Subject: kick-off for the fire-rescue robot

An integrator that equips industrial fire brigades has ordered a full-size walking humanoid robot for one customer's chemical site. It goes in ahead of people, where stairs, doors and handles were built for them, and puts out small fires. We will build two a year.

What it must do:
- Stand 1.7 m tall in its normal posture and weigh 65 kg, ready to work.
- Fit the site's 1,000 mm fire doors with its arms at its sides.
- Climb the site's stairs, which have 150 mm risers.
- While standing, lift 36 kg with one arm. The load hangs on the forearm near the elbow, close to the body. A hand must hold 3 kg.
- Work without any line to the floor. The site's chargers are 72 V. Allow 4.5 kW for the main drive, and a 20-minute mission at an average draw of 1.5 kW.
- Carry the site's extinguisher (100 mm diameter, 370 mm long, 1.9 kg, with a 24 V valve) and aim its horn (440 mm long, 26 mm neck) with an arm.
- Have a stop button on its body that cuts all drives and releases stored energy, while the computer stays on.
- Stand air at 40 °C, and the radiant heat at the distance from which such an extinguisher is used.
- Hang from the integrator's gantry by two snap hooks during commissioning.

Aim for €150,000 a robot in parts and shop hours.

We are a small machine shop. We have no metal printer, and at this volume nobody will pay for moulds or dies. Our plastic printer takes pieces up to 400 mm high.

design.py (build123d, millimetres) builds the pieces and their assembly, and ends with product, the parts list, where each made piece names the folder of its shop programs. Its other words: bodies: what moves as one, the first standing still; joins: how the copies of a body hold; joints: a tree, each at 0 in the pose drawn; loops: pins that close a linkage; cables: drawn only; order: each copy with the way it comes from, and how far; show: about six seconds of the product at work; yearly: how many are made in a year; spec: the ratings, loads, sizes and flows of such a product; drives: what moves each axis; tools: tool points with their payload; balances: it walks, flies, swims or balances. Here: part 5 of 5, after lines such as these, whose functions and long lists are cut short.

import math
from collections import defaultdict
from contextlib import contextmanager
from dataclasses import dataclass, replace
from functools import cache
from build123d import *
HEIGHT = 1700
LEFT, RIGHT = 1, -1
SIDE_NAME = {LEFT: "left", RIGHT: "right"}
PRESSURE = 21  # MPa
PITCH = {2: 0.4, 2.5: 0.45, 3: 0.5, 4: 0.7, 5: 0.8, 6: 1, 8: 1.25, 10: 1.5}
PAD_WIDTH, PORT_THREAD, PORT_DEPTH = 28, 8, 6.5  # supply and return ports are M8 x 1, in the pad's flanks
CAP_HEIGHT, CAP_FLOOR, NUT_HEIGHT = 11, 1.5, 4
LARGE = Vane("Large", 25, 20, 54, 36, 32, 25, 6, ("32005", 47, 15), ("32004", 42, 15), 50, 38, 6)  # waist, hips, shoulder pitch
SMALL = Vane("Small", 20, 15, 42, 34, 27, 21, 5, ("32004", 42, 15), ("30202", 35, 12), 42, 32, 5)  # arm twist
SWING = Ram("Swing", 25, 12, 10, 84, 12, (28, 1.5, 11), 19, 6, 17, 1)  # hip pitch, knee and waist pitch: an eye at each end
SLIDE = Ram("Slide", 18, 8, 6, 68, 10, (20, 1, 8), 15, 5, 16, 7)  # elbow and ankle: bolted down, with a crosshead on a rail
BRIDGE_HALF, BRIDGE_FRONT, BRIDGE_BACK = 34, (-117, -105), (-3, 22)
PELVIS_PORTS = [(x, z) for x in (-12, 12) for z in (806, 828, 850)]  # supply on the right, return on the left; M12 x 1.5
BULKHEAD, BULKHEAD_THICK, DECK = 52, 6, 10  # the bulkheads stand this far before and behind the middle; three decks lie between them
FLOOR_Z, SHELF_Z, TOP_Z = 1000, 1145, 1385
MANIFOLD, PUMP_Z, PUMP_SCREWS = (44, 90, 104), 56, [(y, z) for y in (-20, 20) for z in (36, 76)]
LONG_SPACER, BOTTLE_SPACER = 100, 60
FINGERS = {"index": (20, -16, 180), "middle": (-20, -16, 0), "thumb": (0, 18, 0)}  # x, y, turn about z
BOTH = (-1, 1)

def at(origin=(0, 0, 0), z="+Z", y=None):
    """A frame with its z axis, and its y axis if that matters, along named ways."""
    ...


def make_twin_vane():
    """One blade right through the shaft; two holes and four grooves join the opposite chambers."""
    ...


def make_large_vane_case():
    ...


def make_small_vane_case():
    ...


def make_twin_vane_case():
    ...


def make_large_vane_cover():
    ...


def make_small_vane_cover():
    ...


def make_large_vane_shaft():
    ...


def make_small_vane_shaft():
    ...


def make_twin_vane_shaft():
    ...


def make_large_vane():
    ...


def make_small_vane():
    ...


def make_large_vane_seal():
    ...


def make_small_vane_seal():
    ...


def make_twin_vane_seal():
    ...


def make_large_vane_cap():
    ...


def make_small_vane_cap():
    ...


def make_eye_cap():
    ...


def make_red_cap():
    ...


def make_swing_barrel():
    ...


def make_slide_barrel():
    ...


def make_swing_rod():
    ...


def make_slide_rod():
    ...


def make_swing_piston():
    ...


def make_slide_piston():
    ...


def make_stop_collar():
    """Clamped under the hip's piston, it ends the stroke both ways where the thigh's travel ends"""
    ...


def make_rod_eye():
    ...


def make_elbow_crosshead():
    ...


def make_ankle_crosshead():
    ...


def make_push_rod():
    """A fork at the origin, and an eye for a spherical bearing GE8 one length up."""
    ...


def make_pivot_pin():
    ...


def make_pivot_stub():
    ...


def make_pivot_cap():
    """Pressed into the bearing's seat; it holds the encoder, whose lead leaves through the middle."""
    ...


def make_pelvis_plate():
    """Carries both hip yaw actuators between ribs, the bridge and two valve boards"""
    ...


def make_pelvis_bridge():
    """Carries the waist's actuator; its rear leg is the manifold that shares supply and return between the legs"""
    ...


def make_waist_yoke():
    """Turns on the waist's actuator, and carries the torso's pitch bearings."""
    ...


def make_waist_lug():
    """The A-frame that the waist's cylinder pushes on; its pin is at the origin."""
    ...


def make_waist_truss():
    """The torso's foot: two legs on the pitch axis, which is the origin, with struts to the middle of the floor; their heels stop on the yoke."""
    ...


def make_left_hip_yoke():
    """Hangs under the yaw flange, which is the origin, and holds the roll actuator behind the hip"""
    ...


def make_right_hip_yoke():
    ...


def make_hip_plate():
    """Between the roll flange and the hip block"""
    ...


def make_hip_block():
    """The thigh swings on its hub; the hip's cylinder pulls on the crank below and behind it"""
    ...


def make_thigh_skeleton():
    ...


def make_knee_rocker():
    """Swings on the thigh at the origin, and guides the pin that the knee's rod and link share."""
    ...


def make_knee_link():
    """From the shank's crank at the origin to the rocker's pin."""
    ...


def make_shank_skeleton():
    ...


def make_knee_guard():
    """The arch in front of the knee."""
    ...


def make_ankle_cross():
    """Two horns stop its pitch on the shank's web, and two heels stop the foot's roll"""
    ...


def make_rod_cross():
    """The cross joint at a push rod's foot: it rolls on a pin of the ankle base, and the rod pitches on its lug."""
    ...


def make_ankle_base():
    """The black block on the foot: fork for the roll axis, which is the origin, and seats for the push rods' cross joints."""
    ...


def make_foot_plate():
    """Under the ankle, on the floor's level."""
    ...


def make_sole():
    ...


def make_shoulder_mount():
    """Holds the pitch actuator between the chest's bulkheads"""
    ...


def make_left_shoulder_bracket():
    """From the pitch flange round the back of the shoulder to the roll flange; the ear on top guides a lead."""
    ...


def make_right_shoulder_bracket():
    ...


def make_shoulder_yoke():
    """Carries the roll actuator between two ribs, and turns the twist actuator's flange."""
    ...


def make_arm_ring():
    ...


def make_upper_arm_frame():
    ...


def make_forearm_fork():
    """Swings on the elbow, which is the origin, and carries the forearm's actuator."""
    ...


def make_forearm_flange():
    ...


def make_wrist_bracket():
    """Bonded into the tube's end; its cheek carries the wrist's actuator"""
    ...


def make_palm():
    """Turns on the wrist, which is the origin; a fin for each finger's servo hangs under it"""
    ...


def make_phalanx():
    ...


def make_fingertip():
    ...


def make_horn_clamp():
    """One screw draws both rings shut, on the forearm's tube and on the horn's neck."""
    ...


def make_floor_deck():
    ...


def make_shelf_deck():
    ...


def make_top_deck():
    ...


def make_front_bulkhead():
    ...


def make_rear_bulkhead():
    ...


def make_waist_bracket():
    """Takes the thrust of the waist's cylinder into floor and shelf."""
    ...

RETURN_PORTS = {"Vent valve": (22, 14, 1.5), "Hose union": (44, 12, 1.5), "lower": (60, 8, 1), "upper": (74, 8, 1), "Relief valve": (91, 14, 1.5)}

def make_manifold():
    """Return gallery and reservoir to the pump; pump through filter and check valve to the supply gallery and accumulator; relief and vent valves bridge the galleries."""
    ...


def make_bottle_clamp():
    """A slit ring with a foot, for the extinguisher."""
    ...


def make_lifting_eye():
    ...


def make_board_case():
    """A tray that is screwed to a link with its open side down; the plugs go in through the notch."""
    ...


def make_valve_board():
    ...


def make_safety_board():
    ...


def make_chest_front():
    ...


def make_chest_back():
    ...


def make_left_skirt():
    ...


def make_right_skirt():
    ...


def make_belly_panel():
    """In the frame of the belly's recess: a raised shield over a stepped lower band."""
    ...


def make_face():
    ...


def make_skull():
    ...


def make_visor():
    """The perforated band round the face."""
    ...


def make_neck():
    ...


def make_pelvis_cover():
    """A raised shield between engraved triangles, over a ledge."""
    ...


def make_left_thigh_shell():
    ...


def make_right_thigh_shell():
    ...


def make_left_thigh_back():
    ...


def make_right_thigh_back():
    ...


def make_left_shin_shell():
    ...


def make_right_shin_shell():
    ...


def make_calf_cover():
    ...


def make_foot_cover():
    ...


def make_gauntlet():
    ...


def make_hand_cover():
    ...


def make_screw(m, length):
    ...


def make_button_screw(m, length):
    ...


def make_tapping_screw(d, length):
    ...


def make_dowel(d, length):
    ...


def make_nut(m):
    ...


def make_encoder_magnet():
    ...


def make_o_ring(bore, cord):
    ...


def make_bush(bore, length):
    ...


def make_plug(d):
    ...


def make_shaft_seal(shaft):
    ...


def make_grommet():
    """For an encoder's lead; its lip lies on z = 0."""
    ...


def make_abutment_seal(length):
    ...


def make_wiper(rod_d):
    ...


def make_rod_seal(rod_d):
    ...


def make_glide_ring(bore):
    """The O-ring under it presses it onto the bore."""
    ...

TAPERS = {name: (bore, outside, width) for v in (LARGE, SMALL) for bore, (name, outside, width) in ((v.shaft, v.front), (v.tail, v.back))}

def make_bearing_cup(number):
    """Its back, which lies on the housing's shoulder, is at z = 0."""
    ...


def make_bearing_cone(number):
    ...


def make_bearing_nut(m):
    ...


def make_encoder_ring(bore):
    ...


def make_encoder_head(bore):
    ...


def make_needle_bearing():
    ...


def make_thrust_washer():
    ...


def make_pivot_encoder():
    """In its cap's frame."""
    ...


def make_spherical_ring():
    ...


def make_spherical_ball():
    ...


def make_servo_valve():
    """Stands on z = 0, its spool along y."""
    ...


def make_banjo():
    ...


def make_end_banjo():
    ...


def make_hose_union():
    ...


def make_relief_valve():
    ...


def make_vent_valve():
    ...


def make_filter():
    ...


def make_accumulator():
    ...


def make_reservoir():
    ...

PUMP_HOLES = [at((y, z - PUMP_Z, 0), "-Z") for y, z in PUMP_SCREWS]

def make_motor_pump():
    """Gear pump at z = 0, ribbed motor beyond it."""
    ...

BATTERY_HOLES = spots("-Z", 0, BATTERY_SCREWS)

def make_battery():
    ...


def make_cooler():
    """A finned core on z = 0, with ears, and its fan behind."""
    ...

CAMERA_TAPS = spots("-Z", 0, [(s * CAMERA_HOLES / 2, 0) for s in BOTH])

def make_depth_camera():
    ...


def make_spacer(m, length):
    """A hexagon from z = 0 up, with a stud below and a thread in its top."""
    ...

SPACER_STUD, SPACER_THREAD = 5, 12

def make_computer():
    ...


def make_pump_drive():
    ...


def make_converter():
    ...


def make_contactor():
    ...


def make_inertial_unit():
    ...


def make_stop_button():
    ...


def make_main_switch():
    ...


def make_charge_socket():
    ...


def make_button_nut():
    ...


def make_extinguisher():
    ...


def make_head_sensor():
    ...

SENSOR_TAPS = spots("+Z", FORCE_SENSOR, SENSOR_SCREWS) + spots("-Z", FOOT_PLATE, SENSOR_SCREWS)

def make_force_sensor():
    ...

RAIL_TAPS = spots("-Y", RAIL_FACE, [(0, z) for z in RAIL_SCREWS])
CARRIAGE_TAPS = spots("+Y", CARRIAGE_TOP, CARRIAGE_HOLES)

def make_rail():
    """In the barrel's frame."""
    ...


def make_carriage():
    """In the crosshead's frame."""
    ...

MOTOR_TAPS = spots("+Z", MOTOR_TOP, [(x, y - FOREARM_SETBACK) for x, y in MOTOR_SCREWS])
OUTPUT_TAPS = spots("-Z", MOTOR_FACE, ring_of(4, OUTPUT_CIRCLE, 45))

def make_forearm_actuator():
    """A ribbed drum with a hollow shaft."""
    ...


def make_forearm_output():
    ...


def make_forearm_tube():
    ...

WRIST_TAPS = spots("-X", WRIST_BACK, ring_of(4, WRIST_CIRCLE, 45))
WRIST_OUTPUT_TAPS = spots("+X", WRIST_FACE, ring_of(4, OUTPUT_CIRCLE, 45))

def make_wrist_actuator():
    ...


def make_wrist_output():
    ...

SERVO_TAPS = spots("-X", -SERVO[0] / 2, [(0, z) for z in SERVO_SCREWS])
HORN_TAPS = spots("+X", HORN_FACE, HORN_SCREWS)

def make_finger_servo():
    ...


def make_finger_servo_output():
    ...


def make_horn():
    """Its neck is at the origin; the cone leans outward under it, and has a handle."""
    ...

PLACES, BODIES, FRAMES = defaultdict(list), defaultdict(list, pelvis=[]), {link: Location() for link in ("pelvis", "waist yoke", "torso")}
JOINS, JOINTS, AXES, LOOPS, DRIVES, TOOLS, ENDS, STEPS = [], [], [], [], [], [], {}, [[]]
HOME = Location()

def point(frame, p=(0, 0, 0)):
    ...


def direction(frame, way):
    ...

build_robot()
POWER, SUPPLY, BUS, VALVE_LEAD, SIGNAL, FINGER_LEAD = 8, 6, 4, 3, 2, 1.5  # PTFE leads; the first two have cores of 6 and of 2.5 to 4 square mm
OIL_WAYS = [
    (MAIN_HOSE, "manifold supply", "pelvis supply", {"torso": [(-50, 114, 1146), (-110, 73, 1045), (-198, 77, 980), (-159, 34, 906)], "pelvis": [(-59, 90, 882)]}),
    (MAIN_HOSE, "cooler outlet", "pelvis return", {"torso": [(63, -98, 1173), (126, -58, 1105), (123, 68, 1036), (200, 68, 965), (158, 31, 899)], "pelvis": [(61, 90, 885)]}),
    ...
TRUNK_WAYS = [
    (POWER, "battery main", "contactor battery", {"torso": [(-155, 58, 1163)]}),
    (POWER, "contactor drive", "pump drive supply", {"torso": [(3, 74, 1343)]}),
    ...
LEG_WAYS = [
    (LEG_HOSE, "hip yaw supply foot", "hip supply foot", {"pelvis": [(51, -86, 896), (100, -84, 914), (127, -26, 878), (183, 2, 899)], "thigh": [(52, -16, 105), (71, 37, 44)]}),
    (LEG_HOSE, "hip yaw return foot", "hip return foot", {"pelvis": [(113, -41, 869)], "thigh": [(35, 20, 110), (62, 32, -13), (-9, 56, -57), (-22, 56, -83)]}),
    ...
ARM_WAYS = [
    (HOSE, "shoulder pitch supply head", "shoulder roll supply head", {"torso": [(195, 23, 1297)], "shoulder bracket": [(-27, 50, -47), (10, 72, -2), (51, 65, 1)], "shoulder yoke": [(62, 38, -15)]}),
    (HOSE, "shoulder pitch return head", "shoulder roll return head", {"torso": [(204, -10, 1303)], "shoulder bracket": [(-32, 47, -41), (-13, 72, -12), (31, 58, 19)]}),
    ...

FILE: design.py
# Each hand
HAND_WAYS = [
    (VALVE_LEAD, "forearm wrist", "wrist bus", {"elbow fork": [(0, 25, -41), (0, 16, -56)], "forearm": [(0, 0, -98)]}),
    (FINGER_LEAD, "wrist index", "index knuckle front", {"hand": [(-2, 1, -52)]}),
    (FINGER_LEAD, "index knuckle back", "index fingertip front", {"hand": [(26, -29, -87)]}),
    (FINGER_LEAD, "wrist middle", "middle knuckle back", {"hand": [(2, -2, -54)]}),
    (FINGER_LEAD, "middle knuckle front", "middle fingertip back", {"hand": [(-16, -30, -80)]}),
    (FINGER_LEAD, "wrist thumb", "thumb knuckle front", {"hand": [(1, -2, -49)]}),
    (FINGER_LEAD, "thumb knuckle back", "thumb fingertip front", {"hand": [(2, 31, -78)]}),
]


def cable(d, start, finish, way, side=None, mirror_x=1):
    """A hose or lead from end to end; with a side, the names are those of that side's limb."""

    def own(name):
        swapped = {"supply": "return", "return": "supply"} if side == RIGHT else {}
        return name if side is None or name in FRAMES else " ".join(swapped.get(word, word) for word in [SIDE_NAME[side], *name.split()])

    def end(name, heading):
        body, frame = ENDS[own(name)]
        return [body, point(frame), direction(frame, heading)]

    between = [[own(link), point(FRAMES[own(link)], (mirror_x * x, y, z))] for link, points in way.items() for x, y, z in points]
    return {"d": d, "finish": "black rubber", "through": [end(start, "+Z"), *between, end(finish, "-Z")]}


CABLES = [cable(*way) for way in OIL_WAYS + TRUNK_WAYS]
CABLES += [cable(*way, side, side) for side in BOTH for way in LEG_WAYS + ARM_WAYS]
CABLES += [cable(*way, side) for side in BOTH for way in HAND_WAYS]

# ---------------------------------------------------------------- pieces

ALLOY, STEEL, BRONZE = "aluminium 7075-T6", "alloy steel 42CrMo4", "phosphor bronze"
RED, BLACK, BRIGHT, TITAN = "#c5301f paint", "#1d1d1f paint", "aluminium", "#5e554a paint"
DARK, BLUE = "#2a2a2c paint", "#1789ad paint"
SIZES, HANDS = ("Large", "Small"), ("Left", "Right")
MADE = {
    (ALLOY, BRIGHT): ["Swing barrel", "Slide barrel", "Eye cap", "Elbow crosshead", "Ankle crosshead", "Pelvis plate", "Pelvis bridge", "Hip plate", "Hip block", "Forearm fork", "Shoulder mount", "Floor deck", "Shelf deck",
                      "Top deck", "Front bulkhead", "Rear bulkhead", "Waist bracket", "Manifold", "Foot plate", "Rod eye", "Rod cross"],
    (ALLOY, DARK): [f"{size} vane {part}" for size in SIZES for part in ("case", "cover")] + [f"{hand} {part}" for hand in HANDS for part in ("hip yoke", "shoulder bracket")]
    + ["Twin vane case", "Thigh skeleton", "Shank skeleton", "Knee rocker", "Knee link", "Waist lug", "Waist yoke", "Waist truss", "Ankle cross", "Ankle base", "Knee guard", "Shoulder yoke", "Forearm flange", "Wrist bracket", "Palm", "Phalanx", "Horn clamp", "Bottle clamp"],
    (ALLOY, TITAN): ["Upper arm frame", "Arm ring"],
    (ALLOY, BLUE): ["Large vane cap", "Small vane cap", "Pivot cap"],
    (ALLOY, RED): ["Red cap"],
    (STEEL, "blackened steel"): [f"{size} vane shaft" for size in (*SIZES, "Twin")],
    ("wear steel 450 HB", "blackened steel"): [f"{size} vane" for size in (*SIZES, "Twin")] + ["Push rod"],
    ("rubber NBR", "black rubber"): [f"{size} vane seal" for size in (*SIZES, "Twin")],
    ("bearing steel 100Cr6", "steel"): ["Pivot pin", "Pivot stub"],
    ("hardened shaft steel", "chrome"): ["Swing rod", "Slide rod"],
    (BRONZE, "bronze"): ["Swing piston", "Slide piston", "Stop collar"],
    ("stainless steel 304", "stainless steel"): ["Lifting eye"],
    ("rubber", "black rubber"): ["Sole"],
    ("PETG", RED): ["Chest front", "Chest back", "Face"] + [f"{hand} {part}" for hand in HANDS for part in ("skirt", "thigh shell", "shin shell")],
    ("PETG", BLACK): ["Belly panel", "Skull", "Visor", "Neck", "Pelvis cover", "Left thigh back", "Right thigh back", "Calf cover", "Gauntlet", "Hand cover", "Fingertip", "Board case"],
    ("PETG", "#d9d6cd paint"): ["Foot cover"],
    ("PETG", "#d9a812 plastic"): ["Arm board case"],
    ("FR4", "green"): ["Valve board", "Safety board"],
}
STANDARD = {"Screw": "ISO4762", "Button screw": "ISO7380", "Tapping screw": "TAPPING", "Nut": "ISO4032", "O-ring": "ORING"}


def threads(places, d, length, pitch=None, male=False):
    """Threads that run from places against their z axes."""
    return [{"male": male, "d": d, "pitch": pitch or PITCH[d], "from": point(place), "to": point(place, (0, 0, -length))} for place in places]


def bought(name, material, finish, grams=None, *screwed):
    return {"bought": name, "material": material, "finish": finish, **({"grams": grams} if grams else {}), **({"threads": sum(screwed, [])} if screwed else {})}


def stud(d, length, pitch=None):
    return threads([HOME], d, length, pitch, True)


SERVO_VALVE = "miniature servo valve with two pressure sensors and port O-rings, 21 MPa, {} L/min, 24 V 0.3 A"
ENCODER = "off-axis magnetic encoder, 19 bit, 5 V, bore {}"
GUIDE, SPHERICAL = "linear guide MGN12, rail 100 with carriage", "spherical plain bearing 8 x 16, wide inner ring"
FOREARM_DRIVE = "hollow planetary actuator 92 x 42 with driver and encoder, 9:1, 24 V 10 A"
WRIST_DRIVE = "planetary actuator 56 x 49 with driver and encoder, 40:1, 24 V 8 A"
FINGER_DRIVE = "coreless bus servo 14 x 12 x 24, 24 V 0.5 A"
PANEL_THREAD = threads([Pos(0, 0, -2)], 16, 16, 1, True)
BOUGHT = {
    "Cylinder valve": bought(SERVO_VALVE.format(10), "aluminium", "#cfc8bb paint", 92),
    "Vane valve": bought(SERVO_VALVE.format(4), "aluminium", "black paint", 92),
    "Banjo": bought("banjo tee M8 x 1 with bonded seals, 25 MPa", "steel", "zinc steel", 10, stud(PORT_THREAD, PORT_DEPTH - 0.5, 1)),
    "End banjo": bought("banjo M8 x 1 with bonded seals, 25 MPa", "steel", "zinc steel", 9, stud(PORT_THREAD, PORT_DEPTH - 0.5, 1)),
    "Hose union": bought("hose union M12 x 1.5 with O-ring, 25 MPa", "steel", "zinc steel", 20, stud(12, 8, 1.5)),
    "Relief valve": bought("cartridge relief valve with nose seal, 23 MPa", "steel", "zinc steel", 60, stud(14, 8, 1.5)),
    "Vent valve": bought("cartridge solenoid valve with nose seal, normally open, 24 V 0.5 A", "steel", "black paint", 130, stud(14, 8, 1.5)),
    "Filter": bought("pressure filter 3 um with check valve and nose seal, 25 MPa", "aluminium", "aluminium", 130, stud(16, 8, 1.5)),
    "Accumulator": bought("diaphragm accumulator 0.32 L, 25 MPa", "steel", "black paint", 1000, stud(14, 7.5, 1.5)),
    "Reservoir": bought("pressurised reservoir 0.5 L, 0.4 MPa, filled", "aluminium", "aluminium", 750, stud(16, 8, 1.5)),
    "Motor pump": bought("oil-cooled brushless motor with gear pump, 72 V 4.5 kW, 21 MPa, 11 L/min", "aluminium", "black paint", 3400, threads(PUMP_HOLES, 6, 10)),
    "Battery": bought("lithium pack 72 V 0.75 kWh with fuses of 80 A and 25 A, protection, thermistor, and inputs for a main switch and a charger", "ABS", "dark grey plastic", 4400, threads(BATTERY_HOLES, 5, 8)),
    "Cooler": bought("oil cooler with fan 24 V 8 W", "aluminium", "aluminium", 420),
    "Depth camera": bought("stereo depth camera 90 x 25 x 25, USB 5 V 0.7 A", "aluminium", "dark grey paint", 75, threads(CAMERA_TAPS, 3, 6)),
    "Computer": bought("real-time computer with six fused 24 V and CAN ports and two USB ports, 24 V 40 W", "aluminium", "black paint", 480),
    "Pump drive": bought("servo drive 72 V 70 A", "aluminium", "black paint", 420),
    "Converter": bought("DC converter 72 V to 24 V 50 A, with a second output fused 15 A", "aluminium", "aluminium", 200),
    "Contactor": bought("two-pole contactor 100 A with precharge and two outputs fused 25 A, coil 24 V 0.2 A", "PA6", "black plastic", 190),
    "Inertial unit": bought("inertial unit, CAN, 24 V 1 W", "aluminium", "orange paint", 25),
    "Stop button": bought("emergency stop button 16 mm, two break contacts, 24 V", "PA6", "red plastic", 20, PANEL_THREAD),
    "Main switch": bought("latching push button 16 mm, sealed, 24 V 2 A", "stainless steel 304", "stainless steel", 15, PANEL_THREAD),
    "Charge socket": bought("touch-proof socket 16 mm with cap, 100 V 7 A", "PA6", "black plastic", 15, PANEL_THREAD),
    "Button nut": bought("ring nut M16 x 1", "PA6", "black plastic", 1, threads([Pos(0, 0, 3)], 16, 3, 1)),
    "Extinguisher": bought("extinguisher 1 kg with solenoid valve 24 V 0.4 A", "aluminium", "#b8231a paint", 1900),
    "Horn": bought("discharge horn with handle", "HDPE", "black plastic", 230),
    "Head sensor": bought("thermal and colour camera, USB 5 V 0.5 A", "aluminium", "black paint", 110),
    "Force sensor": bought("six-axis force sensor 70 x 20, CAN, 24 V 1 W", "aluminium", "aluminium", 210, threads(SENSOR_TAPS, 5, 9)),
    "Rail": bought(GUIDE, "steel", "steel", 65, threads(RAIL_TAPS, 4, 7)),
    "Carriage": bought(GUIDE, "steel", "steel", 34, threads(CARRIAGE_TAPS, 3, 3.5)),
    "Spherical ring": bought(SPHERICAL, "steel", "steel", 3),
    "Spherical ball": bought(SPHERICAL, "steel", "steel", 5),
    "Needle bearing": bought("drawn cup needle bearing HK1512", "steel", "steel", 11),
    "Thrust washer": bought("PTFE-faced thrust washer 15 x 24 x 1", "bronze", "bronze", 2),
    "Pivot encoder": bought("on-axis magnetic encoder board, 19 bit, 5 V", "FR4", "black plastic", 1),
    "Grommet": bought("grommet for a hole of 4 and a lead of 2", "rubber NBR", "black rubber"),
    "Encoder magnet": bought("diametric magnet 6 x 2.5 in an aluminium cup 10 x 4", "aluminium", "aluminium", 1.2),
    "Forearm actuator": bought(FOREARM_DRIVE, "aluminium", "black paint", 490, threads(MOTOR_TAPS, 4, 8)),
    "Forearm output": bought(FOREARM_DRIVE, "aluminium", "black paint", 40, threads(OUTPUT_TAPS, 4, 8)),
    "Forearm tube": bought("carbon fibre tube 56 x 52 x 140, drilled", "carbon fibre", "black plastic", 74),
    "Wrist actuator": bought(WRIST_DRIVE, "aluminium", "black paint", 335, threads(WRIST_TAPS, 3, 7)),
    "Wrist output": bought(WRIST_DRIVE, "aluminium", "black paint", 25, threads(WRIST_OUTPUT_TAPS, 3, 7)),
    "Finger servo": bought(FINGER_DRIVE, "aluminium", "black paint", 15, threads(SERVO_TAPS, 2, 4)),
    "Finger servo output": bought(FINGER_DRIVE, "steel", "black paint", 2, threads(HORN_TAPS, 2, 3.6)),
    **{f"Bearing {ring} {number}": bought(f"taper roller bearing {number}, width matched to 0.03", "steel", "steel") for number in TAPERS for ring in ("cup", "cone")},
    **{f"Encoder {part} {v.tail}": bought(ENCODER.format(v.tail), "FR4", "black plastic", 2) for v in (LARGE, SMALL) for part in ("head", "ring")},
    **{f"Bearing nut {v.tail}": bought(f"slim slotted nut M{v.tail} x 1", "steel", "blackened steel", None, threads([Pos(0, 0, NUT_HEIGHT)], v.tail, NUT_HEIGHT, 1)) for v in (LARGE, SMALL)},
    **{f"Spacer M{m}x{length}": bought(f"hexagon spacer M{m} x {length}, male and female", "aluminium", "aluminium", None, stud(m, SPACER_STUD), threads([Pos(0, 0, length)], m, SPACER_THREAD))
       for m, length in ((3, LONG_SPACER), (4, LONG_SPACER), (5, BOTTLE_SPACER))},
}
BY_SIZE = {"Dowel": ("hardened dowel pin ISO 8734", "steel", "steel"), "Wiper": ("rod wiper in a steel case, NBR, rod", "rubber NBR", "black rubber"), "Abutment seal": ("round cord 3.5, NBR 90, cut to", "rubber NBR", "black rubber"),
           "Bush": ("PTFE-lined bush, cut to length,", "bronze", "bronze"), "Plug": ("expansion plug", "steel", "steel"), "Shaft seal": ("rotary seal, NBR with PTFE lip, 25 MPa, shaft", "rubber NBR", "black rubber"),
           "Rod seal": ("stepped rod seal, NBR with PTFE lip, 25 MPa, rod", "rubber NBR", "black rubber"), "Glide ring": ("piston glide ring, polyurethane, 25 MPa, bore", "TPU", "brown plastic")}


def planned_threads():
    """Where two made pieces screw together."""
    planned = {"Rod eye": threads([HOME], SWING.rod_m, SWING.piston + 2.5), **{f"{name} crosshead": threads([HOME], SLIDE.rod_m, SLIDE.piston + 1.5) for name in ("Elbow", "Ankle")}}
    for r, cap in ((SWING, "Eye cap"), (SLIDE, "Red cap")):
        d, pitch, length = r.thread
        planned[f"{r.name} barrel"] = threads([Pos(0, 0, r.length)], d, length - 1, pitch)
        planned[cap] = threads([Pos(0, 0, -2)], d, length - 3.5, pitch, True)
        planned[f"{r.name} rod"] = threads([Pos(0, 0, -2), at((0, 0, r.rod_length + 2), "-Z")], r.rod_m, r.piston - 2, male=True)
        planned[f"{r.name} piston"] = threads([Pos(0, 0, r.piston)], r.rod_m, r.piston)
    return planned


def pieces():
    table = {name: {"folder": name.lower().replace("arm board", "board").replace(" ", "_"), "material": material, "finish": finish} for (material, finish), names in MADE.items() for name in names}
    for name, planned in planned_threads().items():
        table[name]["threads"] = planned
    for name in PLACES:
        kind, _, size = name.rpartition(" ")
        if kind in STANDARD:
            table[name] = {"bought": f"{STANDARD[kind]} {size}"}
        elif kind in BY_SIZE:
            table[name] = bought(f"{BY_SIZE[kind][0]} {size}", *BY_SIZE[kind][1:])
    return table | BOUGHT


def show(*scenes):
    return [{"move": {name: scene.get(name, 0) for name in AXES}, "seconds": seconds} for seconds, scene in scenes]


def limb(side, **angles):
    return {f"{SIDE_NAME[side]} {name.replace('_', ' ')}": angle for name, angle in angles.items()}


READY = {**limb(LEFT, shoulder_roll=14, elbow=50), **limb(RIGHT, shoulder_roll=14, elbow=50)}
GRIP = {f"left {finger} {part}": angle for finger in FINGERS for part, angle in (("knuckle", 4), ("fingertip", 12))}
OPEN = {f"left {finger} {part}": angle for finger in FINGERS for part, angle in (("knuckle", -22), ("fingertip", -12))}


def stride(side):
    return READY | limb(side, hip_roll=20, hip_yaw=10, hip_pitch=52, knee=68, ankle_pitch=16, ankle_roll=-18, shoulder_pitch=-25) | limb(-side, shoulder_pitch=35)


def aim(turn, hand):
    return hand | {"waist yaw": turn, "waist pitch": 12} | limb(RIGHT, shoulder_pitch=50, shoulder_roll=12, elbow=18, forearm_roll=-turn, wrist=10) | limb(LEFT, shoulder_pitch=62, shoulder_roll=20, arm_twist=-20, elbow=35, forearm_roll=-40 - turn, wrist=-20)


SHOW = show((0.7, READY), (0.8, stride(LEFT)), (0.7, READY), (0.8, stride(RIGHT)), (0.7, READY), (1.1, aim(-25, OPEN)), (1.2, aim(25, GRIP)), (0.7, READY), (0.6, {}))


# Supply and return through the pelvis, from the chest's hoses to the farther leg's
FLOWS = [{"of": "oil", "bar": bar, "bore": 6, "in": [x, BRIDGE_BACK[1] - 10, start], "out": [x, BRIDGE_BACK[1] - 10, end]}
         for bar, (x, start), (_, end) in ((10 * PRESSURE, PELVIS_PORTS[2], PELVIS_PORTS[0]), (4, PELVIS_PORTS[3], PELVIS_PORTS[5]))]
# The return through the manifold, from its union to the pump's suction port
FLOWS += [{"of": "oil", "bar": 4, "bore": 6, "in": [0, 10 - MANIFOLD[1] / 2, SHELF_Z + DECK + RETURN_PORTS["Hose union"][0]], "out": [MANIFOLD[0] / 2 - 3, 0, SHELF_Z + DECK + PUMP_Z]}]


def copies(piece, name):
    return [place * piece for place in PLACES[name]]


if __name__ == "__main__":
    assembly = Compound(children=[
        *copies(make_pelvis_plate(), "Pelvis plate"),  # Pelvis plate
        *copies(make_pelvis_bridge(), "Pelvis bridge"),  # Pelvis bridge
        *copies(make_large_vane_cover(), "Large vane cover"),  # Large vane cover
        *copies(make_large_vane_shaft(), "Large vane shaft"),  # Large vane shaft
        *copies(make_large_vane(), "Large vane"),  # Large vane
        *copies(make_large_vane_seal(), "Large vane seal"),  # Large vane seal
        *copies(make_large_vane_case(), "Large vane case"),  # Large vane case
        *copies(make_large_vane_cap(), "Large vane cap"),  # Large vane cap
        *copies(make_board_case(), "Board case"),  # Board case
        *copies(make_valve_board(), "Valve board"),  # Valve board
        *copies(make_right_hip_yoke(), "Right hip yoke"),  # Right hip yoke
        *copies(make_hip_plate(), "Hip plate"),  # Hip plate
        *copies(make_thigh_skeleton(), "Thigh skeleton"),  # Thigh skeleton
        *copies(make_swing_barrel(), "Swing barrel"),  # Swing barrel
        *copies(make_swing_rod(), "Swing rod"),  # Swing rod
        *copies(make_stop_collar(), "Stop collar"),  # Stop collar
        *copies(make_swing_piston(), "Swing piston"),  # Swing piston
        *copies(make_eye_cap(), "Eye cap"),  # Eye cap
        *copies(make_rod_eye(), "Rod eye"),  # Rod eye
        *copies(make_knee_rocker(), "Knee rocker"),  # Knee rocker
        *copies(make_knee_link(), "Knee link"),  # Knee link
        *copies(make_shank_skeleton(), "Shank skeleton"),  # Shank skeleton
        *copies(make_slide_barrel(), "Slide barrel"),  # Slide barrel
        *copies(make_slide_rod(), "Slide rod"),  # Slide rod
        *copies(make_slide_piston(), "Slide piston"),  # Slide piston
        *copies(make_red_cap(), "Red cap"),  # Red cap
        *copies(make_ankle_crosshead(), "Ankle crosshead"),  # Ankle crosshead
        *copies(make_push_rod(), "Push rod"),  # Push rod
        *copies(make_rod_cross(), "Rod cross"),  # Rod cross
        *copies(make_foot_plate(), "Foot plate"),  # Foot plate
        *copies(make_sole(), "Sole"),  # Sole
        *copies(make_ankle_base(), "Ankle base"),  # Ankle base
        *copies(make_ankle_cross(), "Ankle cross"),  # Ankle cross
        *copies(make_pivot_stub(), "Pivot stub"),  # Pivot stub
        *copies(make_pivot_cap(), "Pivot cap"),  # Pivot cap
        *copies(make_foot_cover(), "Foot cover"),  # Foot cover
        *copies(make_pivot_pin(), "Pivot pin"),  # Pivot pin
        *copies(make_knee_guard(), "Knee guard"),  # Knee guard
        *copies(make_right_shin_shell(), "Right shin shell"),  # Right shin shell
        *copies(make_calf_cover(), "Calf cover"),  # Calf cover
        *copies(make_hip_block(), "Hip block"),  # Hip block
        *copies(make_left_hip_yoke(), "Left hip yoke"),  # Left hip yoke
        *copies(make_left_shin_shell(), "Left shin shell"),  # Left shin shell
        *copies(make_pelvis_cover(), "Pelvis cover"),  # Pelvis cover
        *copies(make_right_thigh_shell(), "Right thigh shell"),  # Right thigh shell
        *copies(make_right_thigh_back(), "Right thigh back"),  # Right thigh back
        *copies(make_left_thigh_shell(), "Left thigh shell"),  # Left thigh shell
        *copies(make_left_thigh_back(), "Left thigh back"),  # Left thigh back
        *copies(make_waist_yoke(), "Waist yoke"),  # Waist yoke
        *copies(make_waist_lug(), "Waist lug"),  # Waist lug
        *copies(make_floor_deck(), "Floor deck"),  # Floor deck
        *copies(make_waist_truss(), "Waist truss"),  # Waist truss
        *copies(make_front_bulkhead(), "Front bulkhead"),  # Front bulkhead
        *copies(make_shelf_deck(), "Shelf deck"),  # Shelf deck
        *copies(make_manifold(), "Manifold"),  # Manifold
        *copies(make_shoulder_mount(), "Shoulder mount"),  # Shoulder mount
        *copies(make_top_deck(), "Top deck"),  # Top deck
        *copies(make_lifting_eye(), "Lifting eye"),  # Lifting eye
        *copies(make_skull(), "Skull"),  # Skull
        *copies(make_face(), "Face"),  # Face
        *copies(make_visor(), "Visor"),  # Visor
        *copies(make_neck(), "Neck"),  # Neck
        *copies(make_rear_bulkhead(), "Rear bulkhead"),  # Rear bulkhead
        *copies(make_waist_bracket(), "Waist bracket"),  # Waist bracket
        *copies(make_safety_board(), "Safety board"),  # Safety board
        *copies(make_right_skirt(), "Right skirt"),  # Right skirt
        *copies(make_left_skirt(), "Left skirt"),  # Left skirt
        *copies(make_chest_front(), "Chest front"),  # Chest front
        *copies(make_belly_panel(), "Belly panel"),  # Belly panel
        *copies(make_chest_back(), "Chest back"),  # Chest back
        *copies(make_bottle_clamp(), "Bottle clamp"),  # Bottle clamp
        *copies(make_right_shoulder_bracket(), "Right shoulder bracket"),  # Right shoulder bracket
        *copies(make_arm_ring(), "Arm ring"),  # Arm ring
        *copies(make_small_vane_cover(), "Small vane cover"),  # Small vane cover
        *copies(make_small_vane_shaft(), "Small vane shaft"),  # Small vane shaft
        *copies(make_small_vane(), "Small vane"),  # Small vane
        *copies(make_small_vane_seal(), "Small vane seal"),  # Small vane seal
        *copies(make_small_vane_case(), "Small vane case"),  # Small vane case
        *copies(make_small_vane_cap(), "Small vane cap"),  # Small vane cap
        *copies(make_upper_arm_frame(), "Upper arm frame"),  # Upper arm frame
        *copies(make_elbow_crosshead(), "Elbow crosshead"),  # Elbow crosshead
        *copies(make_shoulder_yoke(), "Shoulder yoke"),  # Shoulder yoke
        *copies(make_twin_vane_shaft(), "Twin vane shaft"),  # Twin vane shaft
        *copies(make_twin_vane(), "Twin vane"),  # Twin vane
        *copies(make_twin_vane_seal(), "Twin vane seal"),  # Twin vane seal
        *copies(make_twin_vane_case(), "Twin vane case"),  # Twin vane case
        *copies(make_board_case(), "Arm board case"),  # Arm board case
        *copies(make_forearm_fork(), "Forearm fork"),  # Forearm fork
        *copies(make_forearm_flange(), "Forearm flange"),  # Forearm flange
        *copies(make_horn_clamp(), "Horn clamp"),  # Horn clamp
        *copies(make_gauntlet(), "Gauntlet"),  # Gauntlet
        *copies(make_wrist_bracket(), "Wrist bracket"),  # Wrist bracket
        *copies(make_palm(), "Palm"),  # Palm
        *copies(make_phalanx(), "Phalanx"),  # Phalanx
        *copies(make_hand_cover(), "Hand cover"),  # Hand cover
        *copies(make_fingertip(), "Fingertip"),  # Fingertip
        *copies(make_left_shoulder_bracket(), "Left shoulder bracket"),  # Left shoulder bracket
        *copies(make_abutment_seal(34), "Abutment seal 34"),  # Abutment seal 34
        *copies(make_abutment_seal(36), "Abutment seal 36"),  # Abutment seal 36
        *copies(make_accumulator(), "Accumulator"),  # Accumulator
        *copies(make_banjo(), "Banjo"),  # Banjo
        *copies(make_battery(), "Battery"),  # Battery
        *copies(make_bearing_cone("30202"), "Bearing cone 30202"),  # Bearing cone 30202
        *copies(make_bearing_cone("32004"), "Bearing cone 32004"),  # Bearing cone 32004
        *copies(make_bearing_cone("32005"), "Bearing cone 32005"),  # Bearing cone 32005
        *copies(make_bearing_cup("30202"), "Bearing cup 30202"),  # Bearing cup 30202
        *copies(make_bearing_cup("32004"), "Bearing cup 32004"),  # Bearing cup 32004
        *copies(make_bearing_cup("32005"), "Bearing cup 32005"),  # Bearing cup 32005
        *copies(make_bearing_nut(15), "Bearing nut 15"),  # Bearing nut 15
        *copies(make_bearing_nut(20), "Bearing nut 20"),  # Bearing nut 20
        *copies(make_bush(8, 10), "Bush 8x10"),  # Bush 8x10
        *copies(make_bush(8, 15), "Bush 8x15"),  # Bush 8x15
        *copies(make_bush(10, 6), "Bush 10x6"),  # Bush 10x6
        *copies(make_bush(10, 14), "Bush 10x14"),  # Bush 10x14
        *copies(make_button_nut(), "Button nut"),  # Button nut
        *copies(make_button_screw(3, 6), "Button screw M3x6"),  # Button screw M3x6
        *copies(make_button_screw(3, 8), "Button screw M3x8"),  # Button screw M3x8
        *copies(make_button_screw(3, 10), "Button screw M3x10"),  # Button screw M3x10
        *copies(make_button_screw(4, 10), "Button screw M4x10"),  # Button screw M4x10
        *copies(make_carriage(), "Carriage"),  # Carriage
        *copies(make_charge_socket(), "Charge socket"),  # Charge socket
        *copies(make_computer(), "Computer"),  # Computer
        *copies(make_contactor(), "Contactor"),  # Contactor
        *copies(make_converter(), "Converter"),  # Converter
        *copies(make_cooler(), "Cooler"),  # Cooler
        *copies(make_servo_valve(), "Cylinder valve"),  # Cylinder valve
        *copies(make_depth_camera(), "Depth camera"),  # Depth camera
        *copies(make_dowel(4, 12), "Dowel 4x12"),  # Dowel 4x12
        *copies(make_dowel(6, 12), "Dowel 6x12"),  # Dowel 6x12
        *copies(make_dowel(8, 22), "Dowel 8x22"),  # Dowel 8x22
        *copies(make_dowel(8, 30), "Dowel 8x30"),  # Dowel 8x30
        *copies(make_dowel(8, 60), "Dowel 8x60"),  # Dowel 8x60
        *copies(make_dowel(10, 24), "Dowel 10x24"),  # Dowel 10x24
        *copies(make_dowel(10, 26), "Dowel 10x26"),  # Dowel 10x26
        *copies(make_dowel(10, 30), "Dowel 10x30"),  # Dowel 10x30
        *copies(make_dowel(10, 40), "Dowel 10x40"),  # Dowel 10x40
        *copies(make_dowel(10, 60), "Dowel 10x60"),  # Dowel 10x60
        *copies(make_encoder_head(15), "Encoder head 15"),  # Encoder head 15
        *copies(make_encoder_head(20), "Encoder head 20"),  # Encoder head 20
        *copies(make_encoder_magnet(), "Encoder magnet"),  # Encoder magnet
        *copies(make_encoder_ring(15), "Encoder ring 15"),  # Encoder ring 15
        *copies(make_encoder_ring(20), "Encoder ring 20"),  # Encoder ring 20
        *copies(make_end_banjo(), "End banjo"),  # End banjo
        *copies(make_extinguisher(), "Extinguisher"),  # Extinguisher
        *copies(make_filter(), "Filter"),  # Filter
        *copies(make_finger_servo(), "Finger servo"),  # Finger servo
        *copies(make_finger_servo_output(), "Finger servo output"),  # Finger servo output
        *copies(make_force_sensor(), "Force sensor"),  # Force sensor
        *copies(make_forearm_actuator(), "Forearm actuator"),  # Forearm actuator
        *copies(make_forearm_output(), "Forearm output"),  # Forearm output
        *copies(make_forearm_tube(), "Forearm tube"),  # Forearm tube
        *copies(make_glide_ring(18), "Glide ring 18"),  # Glide ring 18
        *copies(make_glide_ring(25), "Glide ring 25"),  # Glide ring 25
        *copies(make_grommet(), "Grommet"),  # Grommet
        *copies(make_head_sensor(), "Head sensor"),  # Head sensor
        *copies(make_horn(), "Horn"),  # Horn
        *copies(make_hose_union(), "Hose union"),  # Hose union
        *copies(make_inertial_unit(), "Inertial unit"),  # Inertial unit

        *copies(make_main_switch(), "Main switch"),  # Main switch
        *copies(make_motor_pump(), "Motor pump"),  # Motor pump
        *copies(make_needle_bearing(), "Needle bearing"),  # Needle bearing
        *copies(make_nut(8), "Nut M8"),  # Nut M8
        *copies(make_o_ring(6, 1.5), "O-ring 6x1.5"),  # O-ring 6x1.5
        *copies(make_o_ring(10, 1.5), "O-ring 10x1.5"),  # O-ring 10x1.5
        *copies(make_o_ring(13, 1.8), "O-ring 13x1.8"),  # O-ring 13x1.8
        *copies(make_o_ring(15, 1.5), "O-ring 15x1.5"),  # O-ring 15x1.5
        *copies(make_o_ring(20, 1.8), "O-ring 20x1.8"),  # O-ring 20x1.8
        *copies(make_o_ring(22, 1.5), "O-ring 22x1.5"),  # O-ring 22x1.5
        *copies(make_o_ring(44, 1.5), "O-ring 44x1.5"),  # O-ring 44x1.5
        *copies(make_o_ring(56, 1.5), "O-ring 56x1.5"),  # O-ring 56x1.5
        *copies(make_pivot_encoder(), "Pivot encoder"),  # Pivot encoder
        *copies(make_plug(3), "Plug 3"),  # Plug 3
        *copies(make_plug(5), "Plug 5"),  # Plug 5
        *copies(make_plug(6), "Plug 6"),  # Plug 6
        *copies(make_plug(8), "Plug 8"),  # Plug 8
        *copies(make_pump_drive(), "Pump drive"),  # Pump drive
        *copies(make_rail(), "Rail"),  # Rail
        *copies(make_relief_valve(), "Relief valve"),  # Relief valve
        *copies(make_reservoir(), "Reservoir"),  # Reservoir
        *copies(make_rod_seal(8), "Rod seal 8"),  # Rod seal 8
        *copies(make_rod_seal(12), "Rod seal 12"),  # Rod seal 12
        *copies(make_screw(2, 6), "Screw M2x6"),  # Screw M2x6
        *copies(make_screw(2.5, 16), "Screw M2.5x16"),  # Screw M2.5x16
        *copies(make_screw(3, 8), "Screw M3x8"),  # Screw M3x8
        *copies(make_screw(3, 12), "Screw M3x12"),  # Screw M3x12
        *copies(make_screw(3, 16), "Screw M3x16"),  # Screw M3x16
        *copies(make_screw(4, 8), "Screw M4x8"),  # Screw M4x8
        *copies(make_screw(4, 12), "Screw M4x12"),  # Screw M4x12
        *copies(make_screw(4, 14), "Screw M4x14"),  # Screw M4x14
        *copies(make_screw(4, 16), "Screw M4x16"),  # Screw M4x16
        *copies(make_screw(4, 25), "Screw M4x25"),  # Screw M4x25
        *copies(make_screw(4, 30), "Screw M4x30"),  # Screw M4x30
        *copies(make_screw(5, 10), "Screw M5x10"),  # Screw M5x10
        *copies(make_screw(5, 12), "Screw M5x12"),  # Screw M5x12
        *copies(make_screw(5, 14), "Screw M5x14"),  # Screw M5x14
        *copies(make_screw(5, 16), "Screw M5x16"),  # Screw M5x16
        *copies(make_screw(5, 18), "Screw M5x18"),  # Screw M5x18
        *copies(make_screw(5, 20), "Screw M5x20"),  # Screw M5x20
        *copies(make_screw(5, 25), "Screw M5x25"),  # Screw M5x25
        *copies(make_screw(5, 30), "Screw M5x30"),  # Screw M5x30
        *copies(make_screw(5, 60), "Screw M5x60"),  # Screw M5x60
        *copies(make_screw(6, 12), "Screw M6x12"),  # Screw M6x12
        *copies(make_screw(6, 16), "Screw M6x16"),  # Screw M6x16
        *copies(make_screw(6, 20), "Screw M6x20"),  # Screw M6x20
        *copies(make_screw(6, 45), "Screw M6x45"),  # Screw M6x45
        *copies(make_screw(6, 65), "Screw M6x65"),  # Screw M6x65
        *copies(make_shaft_seal(15), "Shaft seal 15"),  # Shaft seal 15
        *copies(make_shaft_seal(20), "Shaft seal 20"),  # Shaft seal 20
        *copies(make_shaft_seal(25), "Shaft seal 25"),  # Shaft seal 25
        *copies(make_spacer(3, 100), "Spacer M3x100"),  # Spacer M3x100
        *copies(make_spacer(4, 100), "Spacer M4x100"),  # Spacer M4x100
        *copies(make_spacer(5, 60), "Spacer M5x60"),  # Spacer M5x60
        *copies(make_spherical_ball(), "Spherical ball"),  # Spherical ball
        *copies(make_spherical_ring(), "Spherical ring"),  # Spherical ring
        *copies(make_stop_button(), "Stop button"),  # Stop button
        *copies(make_tapping_screw(2.2, 6.5), "Tapping screw 2.2x6.5"),  # Tapping screw 2.2x6.5
        *copies(make_tapping_screw(2.9, 9.5), "Tapping screw 2.9x9.5"),  # Tapping screw 2.9x9.5
        *copies(make_tapping_screw(2.9, 13), "Tapping screw 2.9x13"),  # Tapping screw 2.9x13
        *copies(make_tapping_screw(2.9, 19), "Tapping screw 2.9x19"),  # Tapping screw 2.9x19
        *copies(make_thrust_washer(), "Thrust washer"),  # Thrust washer
        *copies(make_servo_valve(), "Vane valve"),  # Vane valve
        *copies(make_vent_valve(), "Vent valve"),  # Vent valve
        *copies(make_wiper(8), "Wiper 8"),  # Wiper 8
        *copies(make_wiper(12), "Wiper 12"),  # Wiper 12
        *copies(make_wrist_actuator(), "Wrist actuator"),  # Wrist actuator
        *copies(make_wrist_output(), "Wrist output"),  # Wrist output
    ])

product = {
    "name": "Hydraulic fire-rescue humanoid",
    "yearly": 2,
    "pieces": pieces(),
    "bodies": dict(BODIES),
    "joins": JOINS,
    "joints": JOINTS,
    "loops": LOOPS,
    "drives": DRIVES,
    "tools": TOOLS,
    "balances": True,
    "cables": CABLES,
    "order": STEPS[0],
    "show": SHOW,
    "spec": {"grams": 65000, "size": [None, None, HEIGHT], "volts": 72, "watts": 4500, "flows": FLOWS},
}
